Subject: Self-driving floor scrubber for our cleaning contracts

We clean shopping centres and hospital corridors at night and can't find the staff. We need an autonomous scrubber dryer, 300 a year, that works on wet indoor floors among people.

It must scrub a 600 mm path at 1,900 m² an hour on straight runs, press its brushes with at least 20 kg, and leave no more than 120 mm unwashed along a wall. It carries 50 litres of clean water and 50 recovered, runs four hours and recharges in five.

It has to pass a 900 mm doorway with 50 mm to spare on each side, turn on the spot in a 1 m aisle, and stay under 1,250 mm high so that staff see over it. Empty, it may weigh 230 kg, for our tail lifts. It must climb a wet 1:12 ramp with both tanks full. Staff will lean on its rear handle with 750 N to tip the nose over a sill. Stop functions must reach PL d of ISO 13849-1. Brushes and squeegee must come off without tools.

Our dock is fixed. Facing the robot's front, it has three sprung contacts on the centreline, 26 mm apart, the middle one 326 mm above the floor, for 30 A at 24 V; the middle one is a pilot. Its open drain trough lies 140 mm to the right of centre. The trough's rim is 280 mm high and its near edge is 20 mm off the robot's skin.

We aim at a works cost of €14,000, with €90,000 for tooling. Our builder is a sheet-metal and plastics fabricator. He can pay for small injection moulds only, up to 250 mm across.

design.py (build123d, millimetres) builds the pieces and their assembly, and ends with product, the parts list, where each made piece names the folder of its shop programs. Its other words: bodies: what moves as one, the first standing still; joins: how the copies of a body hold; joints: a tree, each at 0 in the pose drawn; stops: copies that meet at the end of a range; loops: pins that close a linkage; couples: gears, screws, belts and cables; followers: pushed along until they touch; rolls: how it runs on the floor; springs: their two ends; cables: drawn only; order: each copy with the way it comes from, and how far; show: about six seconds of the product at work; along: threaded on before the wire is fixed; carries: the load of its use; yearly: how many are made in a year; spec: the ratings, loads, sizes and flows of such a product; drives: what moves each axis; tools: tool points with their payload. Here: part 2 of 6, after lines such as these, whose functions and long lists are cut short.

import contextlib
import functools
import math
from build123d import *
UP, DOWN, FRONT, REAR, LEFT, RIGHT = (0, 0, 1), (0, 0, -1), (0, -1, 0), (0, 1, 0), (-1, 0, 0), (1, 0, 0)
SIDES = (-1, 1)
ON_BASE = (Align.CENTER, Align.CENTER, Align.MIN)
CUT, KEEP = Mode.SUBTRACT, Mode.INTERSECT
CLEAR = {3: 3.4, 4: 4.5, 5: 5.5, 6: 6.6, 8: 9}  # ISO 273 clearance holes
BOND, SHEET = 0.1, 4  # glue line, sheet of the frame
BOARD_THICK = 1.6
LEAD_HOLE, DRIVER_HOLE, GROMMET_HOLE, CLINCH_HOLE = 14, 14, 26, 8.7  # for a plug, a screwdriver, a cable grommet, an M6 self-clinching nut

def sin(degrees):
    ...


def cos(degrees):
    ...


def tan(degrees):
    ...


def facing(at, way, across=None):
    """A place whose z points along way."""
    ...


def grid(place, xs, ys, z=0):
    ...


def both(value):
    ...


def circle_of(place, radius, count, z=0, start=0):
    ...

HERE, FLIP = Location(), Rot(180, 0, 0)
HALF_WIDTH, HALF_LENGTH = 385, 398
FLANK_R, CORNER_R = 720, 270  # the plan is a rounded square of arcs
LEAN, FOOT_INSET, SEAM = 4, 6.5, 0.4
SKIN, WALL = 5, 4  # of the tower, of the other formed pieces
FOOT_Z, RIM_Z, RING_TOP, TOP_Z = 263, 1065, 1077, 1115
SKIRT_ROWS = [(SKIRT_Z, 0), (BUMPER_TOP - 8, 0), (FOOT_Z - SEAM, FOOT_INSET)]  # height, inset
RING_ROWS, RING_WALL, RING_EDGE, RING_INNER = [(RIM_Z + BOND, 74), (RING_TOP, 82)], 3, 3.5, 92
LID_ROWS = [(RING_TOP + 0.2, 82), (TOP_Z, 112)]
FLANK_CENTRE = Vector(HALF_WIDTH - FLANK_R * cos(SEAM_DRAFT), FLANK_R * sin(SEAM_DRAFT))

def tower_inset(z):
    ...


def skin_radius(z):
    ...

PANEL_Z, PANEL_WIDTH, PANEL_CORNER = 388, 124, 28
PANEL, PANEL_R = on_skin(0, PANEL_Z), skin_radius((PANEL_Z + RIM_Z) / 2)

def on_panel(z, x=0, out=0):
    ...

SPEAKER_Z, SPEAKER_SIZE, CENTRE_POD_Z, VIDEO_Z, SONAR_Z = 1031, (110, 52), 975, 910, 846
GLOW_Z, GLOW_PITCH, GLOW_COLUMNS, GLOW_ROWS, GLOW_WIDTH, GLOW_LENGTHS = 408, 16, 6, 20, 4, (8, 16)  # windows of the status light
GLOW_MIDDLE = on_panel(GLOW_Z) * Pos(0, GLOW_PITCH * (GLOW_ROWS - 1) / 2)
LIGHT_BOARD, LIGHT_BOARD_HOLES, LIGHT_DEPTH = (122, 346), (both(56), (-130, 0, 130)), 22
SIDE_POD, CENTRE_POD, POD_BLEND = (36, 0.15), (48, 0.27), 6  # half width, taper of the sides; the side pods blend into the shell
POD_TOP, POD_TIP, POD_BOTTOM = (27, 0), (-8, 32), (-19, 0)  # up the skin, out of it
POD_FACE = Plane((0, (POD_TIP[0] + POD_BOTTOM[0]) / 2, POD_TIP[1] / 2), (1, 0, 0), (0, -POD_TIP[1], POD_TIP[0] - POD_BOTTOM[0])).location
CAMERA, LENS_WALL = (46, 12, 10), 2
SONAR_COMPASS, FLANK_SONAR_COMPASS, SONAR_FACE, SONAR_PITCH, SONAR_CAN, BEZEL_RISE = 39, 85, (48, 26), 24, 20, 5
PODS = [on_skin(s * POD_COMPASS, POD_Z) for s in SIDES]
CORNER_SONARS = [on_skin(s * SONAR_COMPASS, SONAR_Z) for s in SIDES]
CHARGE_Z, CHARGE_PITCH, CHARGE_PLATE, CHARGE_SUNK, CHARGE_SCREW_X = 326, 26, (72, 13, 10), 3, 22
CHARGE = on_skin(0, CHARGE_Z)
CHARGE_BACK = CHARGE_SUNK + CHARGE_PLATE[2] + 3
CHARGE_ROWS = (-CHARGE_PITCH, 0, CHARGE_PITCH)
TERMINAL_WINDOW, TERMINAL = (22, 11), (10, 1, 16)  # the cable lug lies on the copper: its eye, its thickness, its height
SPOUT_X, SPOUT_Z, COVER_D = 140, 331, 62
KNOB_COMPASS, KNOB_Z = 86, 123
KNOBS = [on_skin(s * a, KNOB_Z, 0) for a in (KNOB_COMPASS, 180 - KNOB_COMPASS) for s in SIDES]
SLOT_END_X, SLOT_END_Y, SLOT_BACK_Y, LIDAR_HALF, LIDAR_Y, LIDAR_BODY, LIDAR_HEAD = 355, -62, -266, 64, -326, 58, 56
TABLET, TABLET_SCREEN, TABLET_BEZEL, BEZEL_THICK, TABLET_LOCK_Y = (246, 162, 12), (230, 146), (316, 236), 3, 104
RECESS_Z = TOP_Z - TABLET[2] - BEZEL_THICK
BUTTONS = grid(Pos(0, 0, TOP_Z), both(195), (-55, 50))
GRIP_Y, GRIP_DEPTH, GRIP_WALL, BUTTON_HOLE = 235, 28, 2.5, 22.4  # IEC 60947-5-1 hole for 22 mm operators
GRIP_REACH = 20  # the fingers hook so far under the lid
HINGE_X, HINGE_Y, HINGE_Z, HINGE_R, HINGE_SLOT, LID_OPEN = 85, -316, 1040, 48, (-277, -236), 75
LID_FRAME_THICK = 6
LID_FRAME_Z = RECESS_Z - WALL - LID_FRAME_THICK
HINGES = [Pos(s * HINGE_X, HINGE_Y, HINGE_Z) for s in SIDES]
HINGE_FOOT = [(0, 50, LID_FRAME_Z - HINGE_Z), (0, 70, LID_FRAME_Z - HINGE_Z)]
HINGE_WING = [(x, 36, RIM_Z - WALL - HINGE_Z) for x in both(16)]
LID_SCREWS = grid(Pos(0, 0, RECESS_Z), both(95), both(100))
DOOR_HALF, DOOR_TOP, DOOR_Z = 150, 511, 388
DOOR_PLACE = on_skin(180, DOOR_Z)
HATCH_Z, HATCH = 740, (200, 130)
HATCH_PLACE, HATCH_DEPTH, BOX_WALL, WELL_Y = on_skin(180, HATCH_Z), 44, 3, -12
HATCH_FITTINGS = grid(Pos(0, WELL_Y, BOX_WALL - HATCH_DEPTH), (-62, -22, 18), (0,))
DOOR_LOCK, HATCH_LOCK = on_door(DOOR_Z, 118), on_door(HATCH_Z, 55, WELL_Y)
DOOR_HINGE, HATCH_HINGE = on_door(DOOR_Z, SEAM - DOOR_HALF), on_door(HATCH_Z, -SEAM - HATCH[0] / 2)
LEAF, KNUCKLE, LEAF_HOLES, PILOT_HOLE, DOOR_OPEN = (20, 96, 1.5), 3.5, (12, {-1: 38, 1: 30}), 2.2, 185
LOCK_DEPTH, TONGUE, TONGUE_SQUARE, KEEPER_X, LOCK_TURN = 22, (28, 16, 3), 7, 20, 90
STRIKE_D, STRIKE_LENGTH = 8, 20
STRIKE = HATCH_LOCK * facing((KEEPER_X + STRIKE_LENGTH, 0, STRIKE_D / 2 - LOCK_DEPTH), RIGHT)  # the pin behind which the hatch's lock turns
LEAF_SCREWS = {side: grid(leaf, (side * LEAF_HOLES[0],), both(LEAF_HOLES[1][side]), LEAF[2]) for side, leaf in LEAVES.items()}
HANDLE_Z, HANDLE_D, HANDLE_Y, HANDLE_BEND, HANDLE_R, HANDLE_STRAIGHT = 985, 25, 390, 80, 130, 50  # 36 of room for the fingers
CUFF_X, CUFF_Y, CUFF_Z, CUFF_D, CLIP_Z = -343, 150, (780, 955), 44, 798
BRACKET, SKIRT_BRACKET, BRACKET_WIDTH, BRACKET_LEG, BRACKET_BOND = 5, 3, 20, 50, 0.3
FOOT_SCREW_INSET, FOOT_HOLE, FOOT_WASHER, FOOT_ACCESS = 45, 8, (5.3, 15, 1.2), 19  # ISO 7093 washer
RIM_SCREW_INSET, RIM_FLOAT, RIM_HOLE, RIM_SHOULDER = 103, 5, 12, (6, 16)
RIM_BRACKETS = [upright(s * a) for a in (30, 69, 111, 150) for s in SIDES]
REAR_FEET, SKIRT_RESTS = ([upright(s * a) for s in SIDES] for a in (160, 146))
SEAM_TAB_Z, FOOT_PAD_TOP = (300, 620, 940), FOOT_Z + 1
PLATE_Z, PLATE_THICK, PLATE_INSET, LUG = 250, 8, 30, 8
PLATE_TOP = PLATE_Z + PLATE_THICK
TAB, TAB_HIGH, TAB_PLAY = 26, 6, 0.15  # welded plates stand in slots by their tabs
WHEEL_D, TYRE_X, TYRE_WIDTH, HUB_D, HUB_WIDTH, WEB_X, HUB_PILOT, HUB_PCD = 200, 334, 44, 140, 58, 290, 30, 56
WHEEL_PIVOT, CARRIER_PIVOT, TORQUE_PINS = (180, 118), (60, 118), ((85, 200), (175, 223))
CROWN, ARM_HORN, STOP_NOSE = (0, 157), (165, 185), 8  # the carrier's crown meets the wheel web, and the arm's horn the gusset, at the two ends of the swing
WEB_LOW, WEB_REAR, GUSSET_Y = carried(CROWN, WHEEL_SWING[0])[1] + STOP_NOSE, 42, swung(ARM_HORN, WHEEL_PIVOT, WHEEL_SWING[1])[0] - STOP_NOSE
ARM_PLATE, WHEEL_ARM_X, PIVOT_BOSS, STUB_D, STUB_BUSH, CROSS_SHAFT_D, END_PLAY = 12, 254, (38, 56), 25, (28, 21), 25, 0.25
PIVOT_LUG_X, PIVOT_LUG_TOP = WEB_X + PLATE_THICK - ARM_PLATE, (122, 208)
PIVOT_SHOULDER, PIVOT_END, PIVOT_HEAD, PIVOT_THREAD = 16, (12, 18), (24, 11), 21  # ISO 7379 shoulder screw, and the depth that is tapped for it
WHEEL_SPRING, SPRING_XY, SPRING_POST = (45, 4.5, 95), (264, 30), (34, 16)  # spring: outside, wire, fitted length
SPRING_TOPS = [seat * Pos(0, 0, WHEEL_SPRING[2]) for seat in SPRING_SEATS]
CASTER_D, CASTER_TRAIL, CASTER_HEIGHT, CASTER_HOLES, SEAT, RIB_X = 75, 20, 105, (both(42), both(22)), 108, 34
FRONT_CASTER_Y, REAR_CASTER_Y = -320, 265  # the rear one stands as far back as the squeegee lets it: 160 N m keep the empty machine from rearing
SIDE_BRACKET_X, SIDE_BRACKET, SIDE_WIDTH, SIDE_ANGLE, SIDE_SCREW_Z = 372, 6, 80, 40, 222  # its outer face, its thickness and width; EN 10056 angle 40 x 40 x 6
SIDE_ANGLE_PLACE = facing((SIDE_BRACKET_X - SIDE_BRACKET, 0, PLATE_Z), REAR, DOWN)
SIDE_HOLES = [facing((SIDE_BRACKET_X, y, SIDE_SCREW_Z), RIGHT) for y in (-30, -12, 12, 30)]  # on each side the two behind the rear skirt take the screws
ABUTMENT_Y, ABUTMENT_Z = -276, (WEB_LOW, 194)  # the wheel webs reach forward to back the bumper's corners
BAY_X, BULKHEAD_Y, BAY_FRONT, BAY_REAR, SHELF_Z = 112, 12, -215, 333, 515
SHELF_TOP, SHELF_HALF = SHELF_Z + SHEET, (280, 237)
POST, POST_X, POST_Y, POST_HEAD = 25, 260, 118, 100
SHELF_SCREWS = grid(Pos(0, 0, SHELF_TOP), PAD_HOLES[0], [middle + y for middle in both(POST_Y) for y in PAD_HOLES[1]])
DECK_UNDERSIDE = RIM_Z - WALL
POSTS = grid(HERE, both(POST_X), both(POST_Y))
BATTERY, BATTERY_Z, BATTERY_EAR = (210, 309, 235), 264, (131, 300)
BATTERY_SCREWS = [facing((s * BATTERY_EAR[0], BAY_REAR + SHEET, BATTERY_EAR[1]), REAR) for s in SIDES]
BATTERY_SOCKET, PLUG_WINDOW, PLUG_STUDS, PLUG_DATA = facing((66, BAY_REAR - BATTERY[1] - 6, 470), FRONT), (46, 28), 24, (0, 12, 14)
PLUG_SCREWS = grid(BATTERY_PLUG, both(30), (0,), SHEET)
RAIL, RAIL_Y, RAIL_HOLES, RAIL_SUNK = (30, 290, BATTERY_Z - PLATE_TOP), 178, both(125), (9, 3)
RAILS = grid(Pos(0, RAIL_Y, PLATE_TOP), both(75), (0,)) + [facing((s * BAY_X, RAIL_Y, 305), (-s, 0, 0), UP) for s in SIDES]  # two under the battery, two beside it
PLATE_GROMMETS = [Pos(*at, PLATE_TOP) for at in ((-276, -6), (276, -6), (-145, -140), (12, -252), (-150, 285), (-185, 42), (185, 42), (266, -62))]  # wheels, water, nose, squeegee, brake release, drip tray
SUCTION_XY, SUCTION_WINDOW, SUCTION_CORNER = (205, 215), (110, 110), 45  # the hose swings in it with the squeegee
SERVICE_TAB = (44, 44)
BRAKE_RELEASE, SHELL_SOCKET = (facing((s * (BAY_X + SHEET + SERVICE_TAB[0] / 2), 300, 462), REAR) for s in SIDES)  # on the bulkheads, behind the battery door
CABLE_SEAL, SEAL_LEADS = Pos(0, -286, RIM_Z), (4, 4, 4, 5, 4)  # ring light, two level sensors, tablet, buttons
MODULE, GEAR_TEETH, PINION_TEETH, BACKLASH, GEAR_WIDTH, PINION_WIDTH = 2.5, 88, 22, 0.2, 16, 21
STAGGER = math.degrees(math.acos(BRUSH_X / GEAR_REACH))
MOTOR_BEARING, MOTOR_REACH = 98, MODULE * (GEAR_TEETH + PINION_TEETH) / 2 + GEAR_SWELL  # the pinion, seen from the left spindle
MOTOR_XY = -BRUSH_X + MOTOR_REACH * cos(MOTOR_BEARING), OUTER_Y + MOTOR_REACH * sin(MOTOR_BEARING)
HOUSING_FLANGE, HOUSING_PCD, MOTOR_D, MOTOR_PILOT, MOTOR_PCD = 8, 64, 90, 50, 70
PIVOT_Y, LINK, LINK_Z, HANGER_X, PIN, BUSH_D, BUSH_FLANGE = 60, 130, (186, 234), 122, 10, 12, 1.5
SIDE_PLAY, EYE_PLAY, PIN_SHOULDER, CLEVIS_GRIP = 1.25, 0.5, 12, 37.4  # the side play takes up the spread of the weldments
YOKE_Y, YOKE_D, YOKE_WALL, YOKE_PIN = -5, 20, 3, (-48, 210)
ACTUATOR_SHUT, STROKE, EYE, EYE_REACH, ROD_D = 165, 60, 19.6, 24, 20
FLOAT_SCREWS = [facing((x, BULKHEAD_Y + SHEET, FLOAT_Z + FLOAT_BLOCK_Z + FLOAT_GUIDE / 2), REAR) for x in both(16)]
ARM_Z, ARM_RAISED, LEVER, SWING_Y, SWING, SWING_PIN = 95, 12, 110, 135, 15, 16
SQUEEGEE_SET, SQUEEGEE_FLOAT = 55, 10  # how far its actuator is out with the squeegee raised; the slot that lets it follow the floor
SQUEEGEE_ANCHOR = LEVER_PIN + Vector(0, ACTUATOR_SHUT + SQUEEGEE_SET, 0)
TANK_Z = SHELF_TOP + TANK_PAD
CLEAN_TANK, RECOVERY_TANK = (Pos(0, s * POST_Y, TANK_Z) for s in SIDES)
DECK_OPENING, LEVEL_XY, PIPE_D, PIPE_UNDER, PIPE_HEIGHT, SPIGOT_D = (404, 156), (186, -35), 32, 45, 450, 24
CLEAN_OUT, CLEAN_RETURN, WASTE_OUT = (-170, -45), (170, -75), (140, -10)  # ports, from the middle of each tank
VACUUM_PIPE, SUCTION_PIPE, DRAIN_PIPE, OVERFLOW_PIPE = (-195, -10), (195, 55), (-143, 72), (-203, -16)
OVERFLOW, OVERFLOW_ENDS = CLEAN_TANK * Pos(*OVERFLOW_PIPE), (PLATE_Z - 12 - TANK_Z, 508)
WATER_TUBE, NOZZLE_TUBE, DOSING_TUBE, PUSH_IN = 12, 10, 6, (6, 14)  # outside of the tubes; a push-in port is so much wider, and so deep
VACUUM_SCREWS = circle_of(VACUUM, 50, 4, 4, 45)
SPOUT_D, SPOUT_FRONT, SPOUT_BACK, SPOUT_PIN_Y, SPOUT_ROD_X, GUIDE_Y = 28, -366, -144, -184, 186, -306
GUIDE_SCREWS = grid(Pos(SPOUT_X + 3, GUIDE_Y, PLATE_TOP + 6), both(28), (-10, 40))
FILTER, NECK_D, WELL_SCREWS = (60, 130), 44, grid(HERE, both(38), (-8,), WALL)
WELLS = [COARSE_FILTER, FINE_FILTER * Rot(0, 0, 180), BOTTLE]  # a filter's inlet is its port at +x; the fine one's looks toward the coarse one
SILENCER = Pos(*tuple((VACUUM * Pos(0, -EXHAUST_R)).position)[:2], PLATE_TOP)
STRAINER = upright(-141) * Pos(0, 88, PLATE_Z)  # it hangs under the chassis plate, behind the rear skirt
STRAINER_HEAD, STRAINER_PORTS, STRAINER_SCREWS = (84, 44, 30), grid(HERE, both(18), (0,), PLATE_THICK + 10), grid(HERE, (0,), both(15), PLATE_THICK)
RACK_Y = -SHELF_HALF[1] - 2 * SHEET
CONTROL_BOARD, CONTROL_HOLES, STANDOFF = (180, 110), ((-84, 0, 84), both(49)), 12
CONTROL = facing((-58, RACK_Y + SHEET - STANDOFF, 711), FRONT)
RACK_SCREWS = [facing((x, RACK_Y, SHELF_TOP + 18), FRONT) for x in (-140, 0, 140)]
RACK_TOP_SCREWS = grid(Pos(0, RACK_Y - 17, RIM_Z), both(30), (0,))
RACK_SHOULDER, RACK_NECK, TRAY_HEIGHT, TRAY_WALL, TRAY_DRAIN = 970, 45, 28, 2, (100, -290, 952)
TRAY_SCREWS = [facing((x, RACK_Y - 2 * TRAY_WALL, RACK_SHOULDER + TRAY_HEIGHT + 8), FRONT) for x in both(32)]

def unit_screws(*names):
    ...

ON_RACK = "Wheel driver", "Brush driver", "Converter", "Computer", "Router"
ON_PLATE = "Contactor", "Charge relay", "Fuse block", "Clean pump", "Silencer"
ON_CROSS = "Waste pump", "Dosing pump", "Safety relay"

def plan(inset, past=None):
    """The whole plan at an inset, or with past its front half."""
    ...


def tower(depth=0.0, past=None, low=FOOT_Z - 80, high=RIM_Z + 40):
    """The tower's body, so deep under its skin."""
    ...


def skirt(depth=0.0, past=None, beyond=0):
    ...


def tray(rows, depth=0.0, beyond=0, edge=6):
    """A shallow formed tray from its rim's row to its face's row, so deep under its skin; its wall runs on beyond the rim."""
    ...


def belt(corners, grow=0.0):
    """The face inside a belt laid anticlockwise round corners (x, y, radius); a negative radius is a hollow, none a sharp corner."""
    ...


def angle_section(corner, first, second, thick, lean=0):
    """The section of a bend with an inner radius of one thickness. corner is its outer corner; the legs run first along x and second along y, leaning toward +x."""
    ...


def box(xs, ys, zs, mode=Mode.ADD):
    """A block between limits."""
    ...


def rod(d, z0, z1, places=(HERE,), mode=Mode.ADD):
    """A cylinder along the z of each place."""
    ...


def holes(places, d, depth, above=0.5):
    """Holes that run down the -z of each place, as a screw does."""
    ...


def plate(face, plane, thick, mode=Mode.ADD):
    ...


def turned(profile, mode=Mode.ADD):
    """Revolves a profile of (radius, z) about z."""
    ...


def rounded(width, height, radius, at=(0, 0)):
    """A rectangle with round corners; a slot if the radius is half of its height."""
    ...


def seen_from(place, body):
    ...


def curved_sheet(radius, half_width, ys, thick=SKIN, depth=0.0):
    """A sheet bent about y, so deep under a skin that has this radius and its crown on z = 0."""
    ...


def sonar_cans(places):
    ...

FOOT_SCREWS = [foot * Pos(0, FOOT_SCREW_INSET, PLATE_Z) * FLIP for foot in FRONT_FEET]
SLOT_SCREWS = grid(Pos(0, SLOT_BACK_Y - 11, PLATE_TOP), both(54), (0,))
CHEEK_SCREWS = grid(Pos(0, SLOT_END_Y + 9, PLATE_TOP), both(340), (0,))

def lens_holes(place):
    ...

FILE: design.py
def hood(half, taper, depth=0.0):
    """The body of a pod, so deep under its skin."""
    with BuildPart() as body:
        behind = [(y + (y - POD_TIP[0]) * 0.25, -POD_TIP[1] * 0.25) for y, _ in (POD_TOP, POD_BOTTOM)]
        side_view = Face(belt([behind[0], POD_TIP, behind[1]]).outer_wire().offset_2d(-depth, Kind.INTERSECTION)) if depth else belt([behind[0], POD_TIP, behind[1]])
        plate(side_view, Plane.YZ.offset(-50), 100)
        for side in SIDES:
            split(bisect_by=Plane((side * half, POD_BOTTOM[0], 0), z_dir=(-side, -taper, -0.08)).offset(depth))
        fillet([edge for edge in body.edges() if edge.center().Z > 0 and abs(edge.center().X) > 1 and edge.center().Y > POD_TIP[0]], 7 - depth)
    return body.part


POD_PEG = Pos(0, 5, -5)


def pod(size, place, drilled=True):
    """A hood for a depth camera that looks down; its rim is bonded to the skin."""
    with BuildPart() as part:
        add(hood(*size))
        if size == SIDE_POD:
            with BuildPart():
                box(both(70), both(60), (-25, 5))
                add(seen_from(place, tower(0.6)), mode=KEEP)
            fillet(max(part.faces(), key=lambda face: len(face.inner_wires())).inner_wires()[0].edges(), POD_BLEND)
        add(hood(*size, LENS_WALL), mode=CUT)
        add(seen_from(place, tower(-BOND)), mode=CUT)
        with Locations(POD_PEG):
            Cone(1.2, 1.45, 23.8, align=ON_BASE)  # takes the gate, and enters the cable's hole
        if drilled:
            lens_holes(POD_FACE)
    return part.part


CENTRE_POD_PLACE = PANEL * on_panel(CENTRE_POD_Z)


def make_pod():
    return pod(SIDE_POD, PODS[1])


def make_centre_pod():
    return pod(CENTRE_POD, CENTRE_POD_PLACE)


def bezel(place):
    """The flared boss round an ultrasonic sensor."""
    width, height = SONAR_FACE
    with BuildPart() as boss:
        loft([Pos(0, 0, z) * rounded(width + 2 * grow, height + 2 * grow, height / 2 + grow) for z, grow in ((-3, 7.5), (BEZEL_RISE, 1.6))], ruled=True)
        add(seen_from(place, tower(-BOND)), mode=CUT)
        plate(rounded(width + 0.4, height + 0.4, height / 2 + 0.2), Plane.XY.offset(BEZEL_RISE - 2), 3, CUT)
        holes(sonar_cans([HERE]), SONAR_CAN + 1, 5, BEZEL_RISE)
    return boss.part


def make_corner_bezel():
    return bezel(CORNER_SONARS[1])


@functools.cache
def make_flank_bezel():
    return bezel(PANEL * on_panel(SONAR_Z))


def glow_windows():
    """Short slots that cross in diamonds and shrink toward the foot of the panel."""
    for row in range(GLOW_ROWS):
        length = round(GLOW_LENGTHS[0] + (GLOW_LENGTHS[1] - GLOW_LENGTHS[0]) * min(row // 2 / 7, 1))
        for column in range(GLOW_COLUMNS):
            place = on_panel(GLOW_Z) * Pos((column - (GLOW_COLUMNS - 1) / 2) * GLOW_PITCH, row * GLOW_PITCH) * Rot(0, 0, 45 if (row + column) % 2 else -45)
            yield place * rounded(length, GLOW_WIDTH, GLOW_WIDTH / 2)


def make_front_panel():
    top = on_panel(RIM_Z).position.Y
    with BuildPart() as panel:
        curved_sheet(PANEL_R, PANEL_WIDTH / 2, (0, top))
        fillet([edge for edge in panel.edges() if edge.center().Y < 0.1 and edge.length < SKIN + 0.1], PANEL_CORNER)
        extrude([Pos(0, 0, 1) * window for window in glow_windows()], 10, dir=DOWN, mode=CUT)
        holes(sonar_cans([on_panel(SONAR_Z)]), SONAR_CAN + 0.5, 8)
        holes([on_panel(VIDEO_Z)], 24.4, 8)
        holes([on_panel(CENTRE_POD_Z)], LEAD_HOLE, 8)
        holes([on_panel(SPEAKER_Z)], 40.4, 8)
    return panel.part


def make_speaker_cover():
    width, height = SPEAKER_SIZE
    with BuildPart() as cover:
        plate(rounded(width, height, height / 2), Plane.XY.offset(-3), 6)
        fillet(cover.edges().group_by(Axis.Z)[-1], 2)
        add(seen_from(PANEL * on_panel(SPEAKER_Z), tower(-2 * BOND)), mode=CUT)
        box(both(48), both(0.6), (2.2, 4), CUT)
        for x in (-32, 0, 32):
            box((x - 0.6, x + 0.6), both(18), (2.2, 4), CUT)
        for x in both(10):
            box((x - 7, x + 7), both(0.6), (-3, 4), CUT)
    return cover.part


LIGHT_SCREWS = [place * FLIP for place in grid(GLOW_MIDDLE, *LIGHT_BOARD_HOLES, -LIGHT_DEPTH - BOARD_THICK)]
DIFFUSER, FRAME_THICK, FRAME_DEPTH = (100, 328, 2), 3, SKIN + 2 * BOND


def make_panel_frame():
    """Laps over panel and shell from inside"""
    with BuildPart() as frame:
        curved_sheet(PANEL_R, PANEL_WIDTH / 2 + 14, (-14, on_panel(SPEAKER_Z).position.Y - 23), FRAME_THICK, FRAME_DEPTH)
        for window in (GLOW_MIDDLE * rounded(DIFFUSER[0] + 1, DIFFUSER[1] + 1, 1.5), on_panel(VIDEO_Z) * rounded(100, 170, 10)):
            extrude(window, 20, dir=DOWN, mode=CUT)
    return frame.part


def make_diffuser():
    with BuildPart() as diffuser:
        curved_sheet(PANEL_R, DIFFUSER[0] / 2 - 1, both(DIFFUSER[1] / 2 - 1), DIFFUSER[2], SKIN + BOND)
    return diffuser.part


RAIL_SIDES = [LIGHT_BOARD_HOLES[0][1] + x for x in both(5)]
LIGHT_RAIL = [*((x, -LIGHT_DEPTH) for x in RAIL_SIDES), *((x, math.sqrt((PANEL_R - FRAME_DEPTH - FRAME_THICK - BOND) ** 2 - x**2) - PANEL_R) for x in reversed(RAIL_SIDES))]


def make_light_rail():
    """Holds the light board off the diffuser"""
    with BuildPart() as rail:
        plate(belt(LIGHT_RAIL), Plane.XZ.offset(-DIFFUSER[1] / 2), DIFFUSER[1])
        holes([seen_from(GLOW_MIDDLE, screw) for screw in LIGHT_SCREWS], 2.2, 10.5)
    return rail.part


CHARGE_SCREWS = [place * FLIP for place in grid(HERE, both(CHARGE_SCREW_X), CHARGE_ROWS, -CHARGE_BACK)]


def make_charge_block():
    width, height, thick = CHARGE_PLATE
    with BuildPart() as block:
        plate(rounded(width + 16, 2 * CHARGE_PITCH + height + 14, 8), Plane.XY.offset(-CHARGE_BACK), CHARGE_BACK)
        add(seen_from(CHARGE, tower(SKIN + BOND)), mode=KEEP)
        for row in CHARGE_ROWS:
            plate(rounded(width + 0.5, height + 0.5, height / 2 + 0.25, (0, row)), Plane.XY.offset(-CHARGE_SUNK - thick), 20, CUT)
            plate(rounded(*TERMINAL_WINDOW, 3, (0, row)), Plane.XY.offset(-CHARGE_BACK), CHARGE_BACK, CUT)
        holes(CHARGE_SCREWS, CLEAR[4], 5)
    return block.part


def make_charging_plate():
    width, height, thick = CHARGE_PLATE
    with BuildPart() as contact:
        plate(rounded(width, height, height / 2), Plane.XY, thick)
        holes([Pos(x, 0) * FLIP for x in both(CHARGE_SCREW_X)], 4, 6)
        holes([FLIP], 5, 6)
    return contact.part


SPOUT = facing((SPOUT_X, SPOUT_FRONT, SPOUT_Z), FRONT)


def make_outlet_cover():
    with BuildPart() as cover:
        rod(COVER_D, -12, 30)
        add(seen_from(SPOUT, tower(SKIN)), mode=CUT)
        chamfer(cover.edges().filter_by(lambda edge: edge.geom_type != GeomType.LINE).sort_by(Axis.Z)[0], 2.5)  # leads it into the shell
        rod(SPOUT_D + 4, -6, 30)
        rod(SPOUT_D + 2 * BOND, -12, BOND, mode=CUT)
        rod(SPOUT_D - 3 - 2 * BOND, -10, 1)
        add(seen_from(SPOUT, tower()), mode=KEEP)
        rod(SPOUT_D - 8, -10, -1, mode=CUT)
    return cover.part


def make_light_ring():
    with BuildPart() as ring:
        add(tray(RING_ROWS, edge=RING_EDGE))
        add(tray(RING_ROWS, RING_WALL, 1, RING_EDGE), mode=CUT)
        plate(Face(plan(RING_INNER)), Plane.XY.offset(RIM_Z), 20, CUT)
    return ring.part


GRIP_CORNERS = [(24, GRIP_Y - 5, 9), (42, GRIP_Y + 6, 9), (-42, GRIP_Y + 6, 9), (-24, GRIP_Y - 5, 9)]
RECESS_CORNERS = [(x * (TABLET_BEZEL[0] / 2 - 5), y * (TABLET_BEZEL[1] / 2 - 5), 6) for x, y in ((1, -1), (1, 1), (-1, 1), (-1, -1))]


def lid_body(depth=0.0, beyond=0, ease=0):
    """The lid with its tablet recess, so deep under its skin; a tool has its edges eased."""
    with BuildPart() as body:
        add(tray(LID_ROWS, depth, beyond, 8 + 4 * ease))
        rows = (RECESS_Z - depth, depth - depth * tan(3)), (TOP_Z + 1, depth + (TOP_Z + 1 - RECESS_Z) * tan(3))
        loft([Pos(0, 0, z) * belt(RECESS_CORNERS, grow) for z, grow in rows], ruled=True, mode=CUT)
        top = body.faces().filter_by(Axis.Z).sort_by(Axis.Z)[-1]
        fillet([edge for wire in top.inner_wires() for edge in wire.edges()], WALL + 2 - depth + ease)
    return body.part


TABLET_LEAD, GRIP_RIM = Pos(0, -60, RECESS_Z), 5
GRIP_WINDOW = belt(GRIP_CORNERS, GRIP_RIM + 0.3)


def make_lid():
    with BuildPart() as lid:
        add(lid_body())
        add(lid_body(WALL, 1), mode=CUT)
        holes(BUTTONS, BUTTON_HOLE, 6)
        holes(LID_SCREWS, CLEAR[5], 6)
        holes([TABLET_LEAD], LEAD_HOLE, 6)
        plate(GRIP_WINDOW, Plane.XY.offset(TOP_Z - 6), 7, CUT)
    return lid.part


def make_grip():
    """A pocket bonded under the lid; its rim stands flush in the window, and the fingers lift by the ledge behind it."""
    under, floor = TOP_Z - WALL - BOND, TOP_Z - GRIP_DEPTH
    room = [*GRIP_CORNERS[:2], *((x, y + GRIP_REACH, r) for x, y, r in GRIP_CORNERS[1:3]), *GRIP_CORNERS[2:]]
    with BuildPart() as grip:
        plate(belt(GRIP_CORNERS, GRIP_RIM), Plane.XY.offset(under), TOP_Z - under)
        plate(belt(GRIP_CORNERS, GRIP_RIM + 10), Plane.XY.offset(under - GRIP_WALL), GRIP_WALL)
        plate(belt(room, GRIP_WALL), Plane.XY.offset(floor - GRIP_WALL), under - floor + GRIP_WALL)
        plate(belt(room), Plane.XY.offset(floor), under - GRIP_WALL - floor, CUT)
        plate(belt(GRIP_CORNERS), Plane.XY.offset(floor), GRIP_DEPTH, CUT)
        fillet(grip.faces().sort_by(Axis.Z)[-1].inner_wires()[0].edges(), 2.5)
    return grip.part


TABLET_LOCK = Pos(0, TABLET_LOCK_Y, TOP_Z)


def make_tablet_cradle():
    with BuildPart() as cradle:
        plate(belt(RECESS_CORNERS, -1), Plane.XY.offset(RECESS_Z + BOND), TABLET[2])
        plate(rounded(TABLET[0] + 0.8, TABLET[1] + 0.8, 8), Plane.XY.offset(RECESS_Z), 20, CUT)
        holes(LID_SCREWS, 13, 1, 20)
        holes([TABLET_LOCK], 7, 20)
    return cradle.part


def make_tablet_bezel():
    with BuildPart() as frame:
        plate(belt(RECESS_CORNERS, 1 - SEAM), Plane.XY.offset(TOP_Z - BEZEL_THICK + BOND), BEZEL_THICK)
        plate(rounded(*TABLET_SCREEN, 3), Plane.XY.offset(RECESS_Z), 20, CUT)
        holes([TABLET_LOCK], CLEAR[6], 6)
    return frame.part


HINGE_FOOT_SCREWS = [hinge * Pos(x, y, z + LID_FRAME_THICK) for hinge in HINGES for x, y, z in HINGE_FOOT]
HINGE_WING_SCREWS = [hinge * Pos(x, y, z + WALL) for hinge in HINGES for x, y, z in HINGE_WING]


def make_lid_frame():
    with BuildPart() as frame:
        plate(rounded(220, 392, 15, (0, -81)), Plane.XY.offset(LID_FRAME_Z), LID_FRAME_THICK)
        for y, length in ((-172, 104), (0, 160)):
            plate(rounded(120, length, 20, (0, y)), Plane.XY.offset(LID_FRAME_Z), LID_FRAME_THICK, CUT)
        holes(LID_SCREWS, 5, 12)
        holes(HINGE_FOOT_SCREWS, CLEAR[5], LID_FRAME_THICK)
    return frame.part


def make_battery_door():
    with BuildPart() as door:
        curved_sheet(skin_radius(DOOR_Z), DOOR_HALF - 0.8, (FOOT_Z + 1.5 - DOOR_Z, DOOR_TOP - 0.5 - DOOR_Z))
        fillet([edge for edge in door.edges() if edge.center().Y > 0 and edge.length < SKIN + 0.1], 16)
        holes([DOOR_LOCK], BUTTON_HOLE, 7)
        holes([DOOR_HINGE * screw for screw in LEAF_SCREWS[1]], PILOT_HOLE, 8)
    return door.part


def make_door_keeper():
    """The door shuts on its face, and the lock's tongue turns behind it"""
    with BuildPart() as keeper:
        box((KEEPER_X, KEEPER_X + 40), both(20), (-LOCK_DEPTH, 0))
        add(seen_from(DOOR_PLACE * DOOR_LOCK, tower(SKIN + BOND)), mode=KEEP)
    return keeper.part


def make_hatch():
    with BuildPart() as hatch:
        curved_sheet(skin_radius(HATCH_Z), HATCH[0] / 2, both(HATCH[1] / 2))
        fillet([edge for edge in hatch.edges() if edge.length < SKIN + 0.1], 16)
        holes([HATCH_LOCK], BUTTON_HOLE, 7)
        holes([HATCH_HINGE * screw for screw in LEAF_SCREWS[1]], PILOT_HOLE, 8)
    return hatch.part


def switch_well(grow=0.0):
    """The room for the switch and the sockets, with 2 degrees of draft."""
    with BuildPart() as well:
        rows = (BOX_WALL - HATCH_DEPTH - grow, grow), (0, grow + (HATCH_DEPTH - BOX_WALL + grow) * tan(2))
        loft([Pos(0, WELL_Y, z) * rounded(HATCH[0] - 24 + 2 * more, 84 + 2 * more, 10 + more) for z, more in rows], ruled=True)
        fillet(well.edges().group_by(Axis.Z)[0], 2 + grow)
    return well.part


def make_switch_box(drilled=True):
    with BuildPart() as case:
        plate(rounded(HATCH[0] + 24, HATCH[1] + 24, 20), Plane.XY.offset(-25), 25)
        add(seen_from(HATCH_PLACE, tower(SKIN + BOND + 2.8)), mode=CUT)
        add(switch_well(BOX_WALL))
        add(switch_well(), mode=CUT)
        add(seen_from(HATCH_PLACE, tower(SKIN + BOND)), mode=KEEP)
        holes(HATCH_FITTINGS, BUTTON_HOLE, 5)
        if drilled:
            holes([STRIKE], STRIKE_D + 2 * BOND, STRIKE_LENGTH)
    return case.part


def make_hatch_keeper():
    """Its pin passes through the wall of the switch box, to which its pad is bonded"""
    with BuildPart() as keeper:
        box(both(14), (-12, 6), (-10, 0))
        add(seen_from(STRIKE, switch_well(BOX_WALL + BOND)), mode=CUT)
        rod(STRIKE_D, -STRIKE_LENGTH, 0)
    return keeper.part


CLIP = Pos(CUFF_X, CUFF_Y, CLIP_Z)


def make_hose_clip():
    with BuildPart() as clip:
        rod(CUFF_D + 2, -18, 18)
        box((0, 40), both(20), both(18))
        add(seen_from(CLIP, tower(-BOND)), mode=CUT)
        rod(CUFF_D - 4.8, -20, 20, mode=CUT)
        plate(belt([(16, 8), (18, 25), (-18, 25), (-16, 8)]), Plane.XY.offset(-20), 40, CUT)  # open to the rear; the rubber cuff is pushed through
    return clip.part


def shell_bracket(inset, z, lean, leg, screw_inset, thick=BRACKET, tapped=True):
    """One leg is bonded inside a shell, whose inner face lies at this inset; the other is level."""
    corner = inset + BRACKET_BOND
    with BuildPart() as bracket:
        plate(angle_section((corner, z), screw_inset + 10 - corner, leg, thick, math.copysign(lean, leg)), Plane.YZ.offset(-BRACKET_WIDTH / 2), BRACKET_WIDTH)
        if tapped:
            holes([Pos(0, screw_inset, z)], 5, thick + 1, thick + 1)
    return bracket.part


def make_foot_bracket():
    return shell_bracket(tower_inset(FOOT_PAD_TOP) + SKIN, FOOT_PAD_TOP, LEAN, BRACKET_LEG, FOOT_SCREW_INSET)


def make_rim_bracket():
    top = DECK_UNDERSIDE - RIM_FLOAT
    return shell_bracket(tower_inset(top) + SKIN, top, LEAN, -BRACKET_LEG, RIM_SCREW_INSET)


def make_skirt_bracket():
    """Slides onto the chassis plate, so that the skirt comes off with its two knobs"""
    (low, _), (high, inset) = SKIRT_ROWS[1:]
    slope, top = inset / (high - low), PLATE_TOP + SKIRT_BRACKET
    return shell_bracket((top - low) * slope + WALL, top, math.degrees(math.atan(slope)), -BRACKET_LEG, FOOT_SCREW_INSET, SKIRT_BRACKET, False)


def seam_place(side, z):
    x = FLANK_CENTRE.X + math.sqrt((FLANK_R - tower_inset(z)) ** 2 - FLANK_CENTRE.Y**2)
    return Plane((side * x, 0, z), (0, side, 0), (side * cos(LEAN), 0, sin(LEAN))).location


def make_seam_tab():
    """Bonded to the front shell; the rear shell laps over it"""
    with BuildPart() as tab:
        box(both(20), both(20), (-9, 0))
        add(seen_from(seam_place(1, SEAM_TAB_Z[1]), tower(SKIN + 1.5 * BOND)), mode=KEEP)
    return tab.part


def make_knob_pad():
    """Fills the gap between skirt and side bracket"""
    with BuildPart() as pad:
        rod(28, -16, 0)
        add(seen_from(KNOBS[1], skirt(WALL + BOND)), mode=KEEP)
        split(bisect_by=Plane(seen_from(KNOBS[1], facing((SIDE_BRACKET_X, 0, 0), RIGHT))))
        holes([HERE], CLEAR[6], 20)
    return pad.part


def make_bumper_rest():
    """Lies on the front caster's seat, and meets its edge under a knock"""
    top, edge = CASTER_HEIGHT + LUG, FRONT_CASTER_Y - SEAT / 2 - SEAM
    with BuildPart() as rest:
        plate(belt([(-HALF_LENGTH, CASTER_HEIGHT), (edge, CASTER_HEIGHT), (edge, top), (-362, top), (-362, top + 6), (-388, top + 30), (-HALF_LENGTH, top + 30)]), Plane.YZ.offset(-12), 24)
        add(skirt(WALL + BOND), mode=KEEP)
    return rest.part


BUMPER_PAD = Pos(WEB_X + PLATE_THICK / 2, ABUTMENT_Y - SEAM, sum(ABUTMENT_Z) / 2)


def make_bumper_pad():
    """Hands a knock at the corner to the wheel web"""
    with BuildPart() as pad:
        box(both(9), (-30, 0), both(11))
        plate(seen_from(BUMPER_PAD, Face(plan(WALL + BOND))), Plane.XY.offset(sum(ABUTMENT_Z) / 2 - 12), 24, KEEP)
    return pad.part


HANDLE_SOCKET = (30, 40)
SOCKET_FACE = HANDLE_SOCKET[1] - POST / 2  # behind the middle of the post
HANDLE_START = Vector(POST_X, POST_Y + SOCKET_FACE + 2, HANDLE_Z)
HANDLE_BOW = (POST_X - HANDLE_R * (1 - cos(HANDLE_BEND)) - HANDLE_STRAIGHT * sin(HANDLE_BEND)) / cos(HANDLE_BEND)
HANDLE_LEG = HANDLE_Y - HANDLE_START.Y - HANDLE_R * sin(HANDLE_BEND) - HANDLE_STRAIGHT * cos(HANDLE_BEND) - HANDLE_BOW * (1 - sin(HANDLE_BEND))
HANDLE_WALL = 2

def make_handlebar():
    with BuildPart() as bar:
        with BuildLine(Plane.XY.offset(HANDLE_Z)) as path:
            run = PolarLine((HANDLE_START.X, HANDLE_START.Y), HANDLE_LEG, 90)
            for radius, turn, straight in ((HANDLE_R, HANDLE_BEND, HANDLE_STRAIGHT), (HANDLE_BOW, 180 - 2 * HANDLE_BEND, HANDLE_STRAIGHT), (HANDLE_R, HANDLE_BEND, HANDLE_LEG)):
                bend = JernArc(run @ 1, run % 1, radius, turn)
                run = Line(bend @ 1, bend @ 1 + (bend % 1) * straight)
        with BuildSketch(Plane(HANDLE_START, z_dir=REAR)):
            Circle(HANDLE_D / 2)
            Circle(HANDLE_D / 2 - HANDLE_WALL, mode=CUT)
        sweep(path=path.line)
    return bar.part


PLUG_BORE = HANDLE_D / 2 - HANDLE_WALL - 0.1
PLUG_PIN, PLUG_LENGTH, PLUG_TIP = 20, 20, 1 - HANDLE_SOCKET[1]
HANDLE_PLUG = [(0, PLUG_TIP), (PLUG_PIN / 2 - 1.1, PLUG_TIP), (PLUG_PIN / 2 - 0.1, PLUG_TIP + 1), (PLUG_PIN / 2 - 0.1, 0), (HANDLE_D / 2, 0), (HANDLE_D / 2, 2), (PLUG_BORE, 2), (PLUG_BORE, PLUG_LENGTH - 1), (PLUG_BORE - 1, PLUG_LENGTH), (0, PLUG_LENGTH)]


def make_handle_plug():
    """Its pin is as strong as the tube. A screw from under the lid draws it tight in the rear post, near its tip, where it is least bent"""
    with BuildPart() as plug:
        turned(HANDLE_PLUG)
        holes([facing((0, -PLUG_PIN / 2, -SOCKET_FACE), FRONT)], 8, PLUG_PIN + 1)
    return plug.part


# ================================================================ Chassis and frame
def across(x):
    """The plane of a plate that stands along the robot: its sketch is in y and z, and it grows toward +x."""
    return Plane.YZ.offset(x)


def athwart(y):
    """The plane of a plate that stands across the robot: its sketch is in x and z, and it grows toward -y."""
    return Plane.XZ.offset(-y)


def pivot(side, x, y, z):
    """A place on a level pin that comes from that side."""
    return facing((side * x, y, z), (side, 0, 0))


def pair(offset, thick):
    """Places for two like plates that grow toward +x, their inner faces at offset from the middle."""
    return [Pos(-offset - thick, 0), Pos(offset, 0)]


def tabs(ys, z=PLATE_Z, high=TAB_HIGH, wide=LUG):
    """Tabs on the edge of a plate that stands along the robot."""
    for y in ys:
        box((0, wide), (y - TAB / 2, y + TAB / 2), (z, z + high))


def slots(places, ys, z, thick, wide=LUG):
    """The slots for the tabs of such plates."""
    with Locations(*(place * Pos(wide / 2, y, z) for place in places for y in ys)):
        Box(wide + 2 * TAB_PLAY, TAB + 2 * TAB_PLAY, thick, align=ON_BASE, mode=CUT)


WEB_TABS, PIVOT_TABS, HANGER_TABS, NOSE_TABS, TAIL_TABS, ANCHOR_TABS = (-55, 20), (142, 188), (62, 110), (-238, -152), both(38), (14,)
PIVOT_LUGS = pair(PIVOT_LUG_X, ARM_PLATE)
TAIL_RIBS = [Pos(0, REAR_CASTER_Y) * Rot(0, 0, 90) * place for place in pair(RIB_X, LUG)]
ANCHOR_LUGS = [Pos(SQUEEGEE_ANCHOR.X, SQUEEGEE_ANCHOR.Y) * place for place in pair(EYE / 2 + EYE_PLAY, LUG)]
SIDE_BRACKETS = [HERE, Rot(0, 0, 180)]
REAR_FOOT_SCREWS = [foot * Pos(0, FOOT_SCREW_INSET, PLATE_Z) * FLIP for foot in REAR_FEET]
RAIL_SCREWS = [rail * Pos(0, y, RAIL[2] - RAIL_SUNK[1]) for rail in RAILS for y in RAIL_HOLES]


def make_chassis_plate():
    with BuildPart() as base:
        level = Plane.XY.offset(PLATE_Z)
        plate(Face(plan(PLATE_INSET)), level, PLATE_THICK)
        motor = rounded(MOTOR_D + 8, MOTOR_D + 28, MOTOR_D / 2 + 3, (MOTOR_XY[0], MOTOR_XY[1] + 8))  # it swings back as the deck goes down
        actuator, suction = rounded(76, 104, 12, (0, -58)), rounded(*SUCTION_WINDOW, SUCTION_CORNER, SUCTION_XY)
        for window in (motor, actuator, suction):
            plate(window, level, PLATE_THICK, CUT)
        for places, ys in ((pair(WEB_X, LUG), WEB_TABS), (pair(HANGER_X, LUG), HANGER_TABS), (pair(RIB_X, LUG), NOSE_TABS), (TAIL_RIBS, TAIL_TABS), (ANCHOR_LUGS, ANCHOR_TABS)):
            slots(places, ys, PLATE_Z, PLATE_THICK)
        slots(PIVOT_LUGS, PIVOT_TABS, PLATE_Z, PLATE_THICK, ARM_PLATE)
        holes([SILENCER], 56, PLATE_THICK)
        holes([STRAINER * port for port in STRAINER_PORTS], WATER_TUBE + 2 * PUSH_IN[0], 20)
        holes([STRAINER * screw for screw in STRAINER_SCREWS], CLEAR[5], PLATE_THICK)
        holes([OVERFLOW * Pos(0, 0, PLATE_TOP - TANK_Z)], PIPE_D + 8, PLATE_THICK)
        holes([top * FLIP for top in SPRING_TOPS], CLEAR[8], PLATE_THICK)
        holes(PLATE_GROMMETS, GROMMET_HOLE, PLATE_THICK)
        holes(unit_screws(*ON_PLATE) + GUIDE_SCREWS + RAIL_SCREWS[:4], 4, 14)
        holes(SLOT_SCREWS + CHEEK_SCREWS, CLEAR[4], 10)
        holes(FOOT_SCREWS + REAR_FOOT_SCREWS, FOOT_HOLE, 16)
    return base.part


FOOT_PAD = [(FOOT_HOLE / 2, PLATE_TOP), (11, PLATE_TOP), (11, FOOT_PAD_TOP - 2.5), (8, FOOT_PAD_TOP), (FOOT_HOLE / 2, FOOT_PAD_TOP)]  # the bracket rides up its slope


def make_foot_pad():
    return turned_part(FOOT_PAD)


def make_wheel_web():
    """Stops the hub carrier on a bump, and backs the bumper's corner."""
    with BuildPart() as web:
        low, high = ABUTMENT_Z
        plate(belt([(WEB_REAR, low), (WEB_REAR, PLATE_Z), (-86, PLATE_Z), (-101, high + 19, -15), (ABUTMENT_Y, high), (ABUTMENT_Y, low)]), across(0), PLATE_THICK)
        tabs(WEB_TABS)
        holes([pivot(1, PLATE_THICK, *YOKE_PIN)], DRIVER_HOLE, PLATE_THICK)
    return web.part


def make_pivot_lug():
    """Carries one end of the cross shaft, and the rear pin of a torque link."""
    with BuildPart() as lug:
        plate(belt([(*WHEEL_PIVOT, 22), (PIVOT_LUG_TOP[1], PLATE_Z), (PIVOT_LUG_TOP[0], PLATE_Z)]), across(0), ARM_PLATE)
        tabs(PIVOT_TABS, wide=ARM_PLATE)
        holes([pivot(1, ARM_PLATE, *WHEEL_PIVOT)], SWING_BUSH_D, ARM_PLATE)
        holes([pivot(1, ARM_PLATE, *TORQUE_PINS[1])], 8, ARM_PLATE)
    return lug.part


SHAFT_HALF, BOSS_X = PIVOT_LUG_X - BUSH_FLANGE - END_PLAY, WEB_X - BUSH_FLANGE


def make_cross_shaft():
    with BuildPart() as shaft:
        rod(CROSS_SHAFT_D, *both(SHAFT_HALF))
        holes([Pos(0, 0, SHAFT_HALF), Pos(0, 0, -SHAFT_HALF) * FLIP], PIVOT_END[0], PIVOT_THREAD)
    return shaft.part


def make_wheel_arm():
    with BuildPart() as arm:
        plate(belt([(*CARRIER_PIVOT, 26), (*WHEEL_PIVOT, 22), (*ARM_HORN, STOP_NOSE), (ARM_HORN[0] - 24, WHEEL_PIVOT[1] + 36, -14)]), across(0), ARM_PLATE)
        holes([pivot(1, ARM_PLATE, *CARRIER_PIVOT)], PIVOT_BOSS[0] + 0.3, ARM_PLATE)
        holes([pivot(1, ARM_PLATE, *WHEEL_PIVOT)], CROSS_SHAFT_D + 0.3, ARM_PLATE)
    return arm.part


def make_pivot_boss():
    return make_ring(STUB_BUSH[0], *PIVOT_BOSS)


def make_hub_carrier():
    """Takes the flange of a hub motor; the hollow ahead of its horn lets a driver through to the deck's pins."""
    with BuildPart() as carrier:
        hollow = (PIVOT_Y - 6, CROWN[1] + STOP_NOSE + 12, -14)
        plate(belt([(0, WHEEL_D / 2, 44), (*CARRIER_PIVOT, 36), (*TORQUE_PINS[0], 14), hollow, (*CROWN, STOP_NOSE)]), across(0), PLATE_THICK)
        axle = pivot(1, PLATE_THICK, 0, WHEEL_D / 2)
        holes([axle], HUB_PILOT + 0.4, PLATE_THICK)
        holes(circle_of(axle, HUB_PCD / 2, 4, 0, 45), CLEAR[8], PLATE_THICK)
        holes([pivot(1, PLATE_THICK, *CARRIER_PIVOT)], STUB_D, PLATE_THICK)
        holes([pivot(1, PLATE_THICK, *TORQUE_PINS[0])], 8, PLATE_THICK)
    return carrier.part


STUB_ENDS, STUB_THREAD, STUB_WASHER = (-PLATE_THICK - 4, PIVOT_BOSS[1] + 2 * BUSH_FLANGE + END_PLAY), 16, (8.4, 35, 3)
STUB = [(0, STUB_ENDS[0]), (STUB_D / 2 - 0.03, STUB_ENDS[0]), (STUB_D / 2 - 0.03, STUB_ENDS[1] - 1), (STUB_D / 2 - 1, STUB_ENDS[1]), (0, STUB_ENDS[1])]


def make_carrier_stub():
    """Welded round on the outside of the hub carrier, whose inner face is z = 0."""
    with BuildPart() as stub:
        turned(STUB)
        holes([Pos(0, 0, STUB_ENDS[1])], 8, STUB_THREAD)
    return stub.part


def make_torque_link():
    with BuildPart() as link:
        plate(belt([(*pin, 14) for pin in TORQUE_PINS]), across(0), LUG)
        holes([pivot(1, LUG, *pin) for pin in TORQUE_PINS], BUSH_D, LUG)
    return link.part


def make_spring_seat():
    """Welded to the inside of the hub carrier; the spring stands on z = 0."""
    reach, radius = WEB_X - SPRING_XY[0], WHEEL_SPRING[0] / 2 + 2
    with BuildPart() as seat:
        plate(belt([(reach, -radius), (reach, radius), (0, 0, radius)]), Plane.XY.offset(-LUG), LUG)
        holes([HERE], CLEAR[8], LUG)
    return seat.part


SPRING_POST_PROFILE = [(4, 0), (SPRING_POST[0] / 2, 0), (SPRING_POST[0] / 2, 6), (SPRING_POST[0] / 2 - 2, SPRING_POST[1]), (4, SPRING_POST[1])]


def make_spring_post():
    return turned_part(SPRING_POST_PROFILE)


def make_wheel_spring():
    return tube_part(*WHEEL_SPRING)


def make_gusset():
    with BuildPart() as gusset:
        plate(belt([(0, 0), (-80, 0), (-80, -15), (-35, -80), (0, -80)]), athwart(PLATE_THICK / 2), PLATE_THICK)
    return gusset.part


def make_hanger():
    """Carries the links of the deck and the arm of the squeegee."""
    with BuildPart() as hanger:
        plate(belt([(PIVOT_Y, ARM_Z, 16), (PIVOT_Y + 70, PLATE_Z - 10), (PIVOT_Y + 70, PLATE_Z), (PIVOT_Y - 18, PLATE_Z)]), across(0), LUG)
        tabs(HANGER_TABS)
        holes([pivot(1, LUG, PIVOT_Y, z) for z in (ARM_Z, *LINK_Z)], 8, LUG)
    return hanger.part


SEAT_TOP = CASTER_HEIGHT + LUG


def make_nose_rib():
    """Reaches under the lidar slot to the front caster."""
    back = SLOT_BACK_Y + 4
    with BuildPart() as rib:
        plate(belt([(-352, SEAT_TOP), (-272, SEAT_TOP), (-240, 150), (-234, 184), (-228, 202), (-130, 235), (-130, PLATE_Z), (back, PLATE_Z), (back, 202), (-300, 202), (-352, 135)]), across(0), LUG)
        tabs(NOSE_TABS)
        tabs([FRONT_CASTER_Y], SEAT_TOP, -TAB_HIGH)
    return rib.part


def make_tail_rib():
    with BuildPart() as rib:
        plate(belt([(-48, SEAT_TOP), (48, SEAT_TOP), (60, PLATE_Z), (-60, PLATE_Z)]), across(0), LUG)
        tabs(TAIL_TABS)
        tabs([0], SEAT_TOP, -TAB_HIGH)
    return rib.part


def make_caster_seat():
    with BuildPart() as seat:
        plate(rounded(SEAT, SEAT, 6), Plane.XY, LUG)
        slots([Rot(0, 0, 90) * place for place in pair(RIB_X, LUG)], [0], 0, LUG)
        holes(grid(HERE, *CASTER_HOLES, LUG), 8, LUG)
    return seat.part


def make_anchor_lug():
    """The rear pin of the squeegee's actuator bears on the end of its slot to lift, and floats in it on the floor."""
    drop, bore = PLATE_Z - SQUEEGEE_ANCHOR.Z, PIN + 0.3
    with BuildPart() as lug:
        plate(belt([(-SQUEEGEE_FLOAT, 0, 11), (0, 0, 11), (50, drop - 8), (50, drop), (-SQUEEGEE_FLOAT - 11, drop)]), across(0), LUG)
        tabs(ANCHOR_TABS, drop)
        plate(rounded(SQUEEGEE_FLOAT + PIN, bore, bore / 2, (-SQUEEGEE_FLOAT / 2, 0)), across(0), LUG, CUT)
    return lug.part


JOINT_Z, JOINT_PLAY = (PLATE_TOP + SHELF_Z) / 2, 0.15  # the bulkheads slot into each other


def make_cross_bulkhead():
    with BuildPart() as wall:
        plane, low = athwart(BULKHEAD_Y + SHEET), SHELF_Z - 2 * SHEET - 1
        plate(belt([(-320, PLATE_TOP), (320, PLATE_TOP), (320, SHELF_Z - 30), (290, SHELF_Z), (-290, SHELF_Z), (-320, SHELF_Z - 30)]), plane, SHEET)
        ys = (BULKHEAD_Y - 1, BULKHEAD_Y + 4)
        box(both(BAY_X + SHEET + JOINT_PLAY), ys, (low, SHELF_Z), CUT)
        for side in SIDES:
            box((side * (BAY_X - JOINT_PLAY), side * (BAY_X + SHEET + JOINT_PLAY)), ys, (JOINT_Z, SHELF_Z), CUT)
        for window in (rounded(*PLUG_WINDOW, 3, (BATTERY_SOCKET.position.X, BATTERY_SOCKET.position.Z)), rounded(110, 70, 15, (-215, 340)), rounded(36, 72, 12, (142, 466)), rounded(90, 70, 15, (190, 330)), rounded(36, 90, 15, (-288, 440))):
            plate(window, plane, SHEET, CUT)
        holes(unit_screws(*ON_CROSS) + PLUG_SCREWS, 4, 10)
        holes(FLOAT_SCREWS, CLEAR[6], 5)
    return wall.part


def bulkhead(side, unit):
    """One side of the battery bay, with a flange for the shelf and an ear for the battery."""
    inner, outer = side * BAY_X, side * (BAY_X + SHEET)
    bend_y, bend_z = BAY_REAR - 2 * SHEET, SHELF_Z - 2 * SHEET
    with BuildPart() as wall:
        plane = across(min(inner, outer))
        plate(belt([(BAY_FRONT, PLATE_TOP), (bend_y, PLATE_TOP), (bend_y, BATTERY_EAR[1] + 40), (BRAKE_RELEASE.position.Y + 5, bend_z), (BAY_FRONT, bend_z)]), plane, SHEET)
        plate(angle_section((outer, SHELF_Z), -side * 32, -2 * SHEET - 1, SHEET), athwart(SHELF_HALF[1] - 10), SHELF_HALF[1] - 10 - BAY_FRONT)
        plate(angle_section((inner, BAY_REAR), side * 32, -2 * SHEET - 1, SHEET), Plane.XY.offset(BATTERY_EAR[1] - 20), 40)
        box(both(200), (BULKHEAD_Y - JOINT_PLAY, BULKHEAD_Y + SHEET + JOINT_PLAY), (PLATE_TOP, JOINT_Z), CUT)
        for window in (rounded(64, 120, 15, (-52, 420)), rounded(130, 110, 20, (140, 400)), rounded(60, 44, 15, (-165, 305))):
            plate(window, plane, SHEET, CUT)
        holes(SHELF_SCREWS + BATTERY_SCREWS, CLINCH_HOLE, 2 * SHEET + 1)
        holes(unit_screws(unit) + RAIL_SCREWS[4:], 4, 8)
        if side > 0:  # way in for the driver, to the fuse block's screw under the flange
            holes([unit_screws("Fuse block")[-1] * Pos(0, 0, SHELF_Z - PLATE_TOP)], CLINCH_HOLE, 2 * SHEET + 1)
    return wall.part


def make_left_bulkhead():
    return bulkhead(-1, "Solenoid valve")


def make_right_bulkhead():
    return bulkhead(1, "Diverter valve")


def make_service_tab():
    """Welded to a bulkhead: one takes the brake release, the other the socket for the rear shell."""
    with BuildPart() as tab:
        Box(*SERVICE_TAB, SHEET, align=(Align.CENTER, Align.CENTER, Align.MAX))
        holes([HERE], BUTTON_HOLE, SHEET)
    return tab.part


SPIGOTS = [CLEAN_TANK * Pos(*CLEAN_OUT), CLEAN_TANK * Pos(*CLEAN_RETURN), RECOVERY_TANK * Pos(*WASTE_OUT)]
PIPES = [RECOVERY_TANK * Pos(*at) for at in (VACUUM_PIPE, SUCTION_PIPE, DRAIN_PIPE)]
SPIGOT_HOLE, PIPE_HOLE = 40, PIPE_D + 16  # in the shelf; they leave room for the tanks' shrinkage


def make_shelf():
    x, y = SHELF_HALF
    with BuildPart() as shelf:
        plate(rounded(2 * x, 2 * (y - SHEET), 40), Plane.XY.offset(SHELF_Z), SHEET)
        for side in SIDES:
            plate(angle_section((side * (y + SHEET), SHELF_Z), -side * (2 * SHEET + 1), 32, SHEET), across(-165), 330)
        holes(SHELF_SCREWS, CLEAR[6], SHEET)
        holes(SPIGOTS[1:], SPIGOT_HOLE, 10)
        holes(PIPES, PIPE_HOLE, 10)
        plate(belt([(*CLEAN_OUT, SPIGOT_HOLE / 2), (*OVERFLOW_PIPE, PIPE_HOLE / 2)]), Plane(CLEAN_TANK), -10, CUT)  # one window for the outlet and the overflow
        holes(VACUUM_SCREWS + RACK_SCREWS, 4, 2 * SHEET + 1)
    return shelf.part


POST_LENGTH, POST_WALL = DECK_UNDERSIDE - POST_HEAD - SHELF_TOP, 2


def make_post():
    with BuildPart() as post:
        plate(rounded(POST, POST, 3), Plane.XY, POST_LENGTH)
        plate(rounded(POST - 2 * POST_WALL, POST - 2 * POST_WALL, 3 - POST_WALL), Plane.XY, POST_LENGTH, CUT)
    return post.part


def make_post_cap():
    """Solid, for the screw of the top plate."""
    with BuildPart() as cap:
        Box(POST, POST, POST_HEAD, align=ON_BASE)
        holes([Pos(0, 0, POST_HEAD)], 8, 16)
    return cap.part


def make_handle_socket():
    """Tops a rear post; one screw passes down through the top plate into the handlebar's pin."""
    level = HANDLE_Z - DECK_UNDERSIDE + POST_HEAD
    with BuildPart() as socket:
        box(both(HANDLE_SOCKET[0] / 2), (-POST / 2, SOCKET_FACE), (0, POST_HEAD))
        holes([Pos(0, 0, POST_HEAD)], CLEAR[8], POST_HEAD + 1)
        holes([facing((0, SOCKET_FACE, level), REAR)], PLUG_PIN, HANDLE_SOCKET[1] + 1)
    return socket.part


RIM_SCREWS = [bracket * Pos(0, RIM_SCREW_INSET, RIM_Z) for bracket in RIM_BRACKETS]
POST_SCREWS = [post * Pos(0, 0, RIM_Z) for post in POSTS]


def make_top_plate():
    with BuildPart() as top:
        level = Plane.XY.offset(DECK_UNDERSIDE)
        plate(Face(plan(tower_inset(RIM_Z) + SKIN + 1.5)), level, WALL)
        for side in SIDES:
            plate(rounded(*DECK_OPENING, 20, (0, side * POST_Y)), level, WALL, CUT)
            plate(rounded(14, HINGE_SLOT[1] - HINGE_SLOT[0], 1, (side * HINGE_X, sum(HINGE_SLOT) / 2)), level, WALL, CUT)
        holes(WELLS, NECK_D + 2, 1, 6)
        holes([CABLE_SEAL], GROMMET_HOLE, 6)
        holes(RIM_SCREWS, RIM_HOLE, 6)
        holes(RACK_TOP_SCREWS, CLEAR[4], 6)
        holes(POST_SCREWS, CLEAR[8], 6)
        holes(HINGE_WING_SCREWS + [well * screw for well in WELLS for screw in WELL_SCREWS], CLEAR[5], 6)
    return top.part


STANDOFFS = grid(CONTROL, *CONTROL_HOLES, -STANDOFF)


def make_rack():
    """The plate that carries the electronics, behind the front shell."""
    top = DECK_UNDERSIDE - 2 * SHEET
    with BuildPart() as rack:
        right = [(160, SHELF_TOP + 16, 8), (160, RACK_SHOULDER - 8, 8), (RACK_NECK, RACK_SHOULDER), (RACK_NECK, top)]
        plate(belt([*right, *((-x, *rest) for x, *rest in reversed(right))]), athwart(RACK_Y + SHEET), SHEET)
        plate(angle_section((RACK_Y + SHEET, DECK_UNDERSIDE), -29, -2 * SHEET - 1, SHEET), across(-RACK_NECK), 2 * RACK_NECK)
        holes(RACK_SCREWS, CLEAR[4], SHEET)
        holes(unit_screws(*ON_RACK) + RACK_TOP_SCREWS + TRAY_SCREWS, 4, 9)
        holes(STANDOFFS, 4.2, 1, SHEET + 1)
    return rack.part


def make_drip_tray():
    """Lies on the rack's shoulders. A basin under each hinge slot catches what is spilt on the top plate; a channel joins them, and a tube drains them to the floor."""
    right = [(RACK_NECK + 4, RACK_Y - 26, -4), (RACK_NECK + 14, -298, 6), (HINGE_X + 24, -298, 6), (HINGE_X + 24, RACK_Y + 6, 6), (RACK_NECK + 14, RACK_Y + 6, 6), (RACK_NECK + 4, RACK_Y + 4, -4)]
    corners = [*right, *((-x, y, r) for x, y, r in reversed(right))]
    with BuildPart() as drip:
        plate(belt(corners), Plane.XY.offset(RACK_SHOULDER), TRAY_HEIGHT)
        box(both(RACK_NECK - 4), (RACK_Y - 2 * TRAY_WALL, RACK_Y), (RACK_SHOULDER, RACK_SHOULDER + TRAY_HEIGHT + 16))
        rod(WATER_TUBE - 2, TRAY_DRAIN[2], RACK_SHOULDER, [Pos(*TRAY_DRAIN[:2])])
        plate(belt(corners, -TRAY_WALL), Plane.XY.offset(RACK_SHOULDER + TRAY_WALL), TRAY_HEIGHT - TRAY_WALL, CUT)
        rod(WATER_TUBE - 5, TRAY_DRAIN[2], RACK_SHOULDER + TRAY_WALL, [Pos(*TRAY_DRAIN[:2])], CUT)
        holes(TRAY_SCREWS, CLEAR[4], 2 * TRAY_WALL)
    return drip.part


def make_side_angle():
    """Welded under the edge of the chassis plate."""
    with BuildPart() as angle:
        for width, height in ((SIDE_ANGLE, SIDE_BRACKET), (SIDE_BRACKET, SIDE_ANGLE)):
            box((0, width), (0, height), both(SIDE_WIDTH / 2))
        holes([seen_from(SIDE_ANGLE_PLACE, hole) for hole in SIDE_HOLES], 6, 2 * SIDE_BRACKET + 1)
    return angle.part


def make_side_bracket():
    """Passes outside the wheel, and takes the knobs of bumper and skirt. With these off it unscrews from outside, and frees the wheel."""
    with BuildPart() as bracket:
        plate(rounded(SIDE_WIDTH, SIDE_SCREW_Z - KNOB_Z + 28, 6, (0, (SIDE_SCREW_Z + KNOB_Z) / 2 - 2)), across(SIDE_BRACKET_X - SIDE_BRACKET), SIDE_BRACKET)
        holes(SIDE_HOLES, CLEAR[6], SIDE_BRACKET)
        holes(KNOBS[1::2], 6, 22)
    return bracket.part


def make_battery_rail():
    with BuildPart() as rail:
        Box(*RAIL, align=ON_BASE)
        for y in RAIL_HOLES:
            with Locations((0, y, RAIL[2])):
                CounterBoreHole(CLEAR[4] / 2, RAIL_SUNK[0] / 2, RAIL_SUNK[1])
    return rail.part


# ================================================================ Brush deck
def spindle_turns():
    """How each gear is turned, so that the teeth mesh."""
    half = 180 / GEAR_TEETH
    left = STAGGER + 180 + half
    turns = {"left": STAGGER, "middle": left, "right": -STAGGER + 180 + half - (left + STAGGER)}
    return turns, MOTOR_BEARING + 180 + 180 / PINION_TEETH + (MOTOR_BEARING - STAGGER) * GEAR_TEETH / PINION_TEETH


GEAR_TURNS, PINION_TURN = spindle_turns()
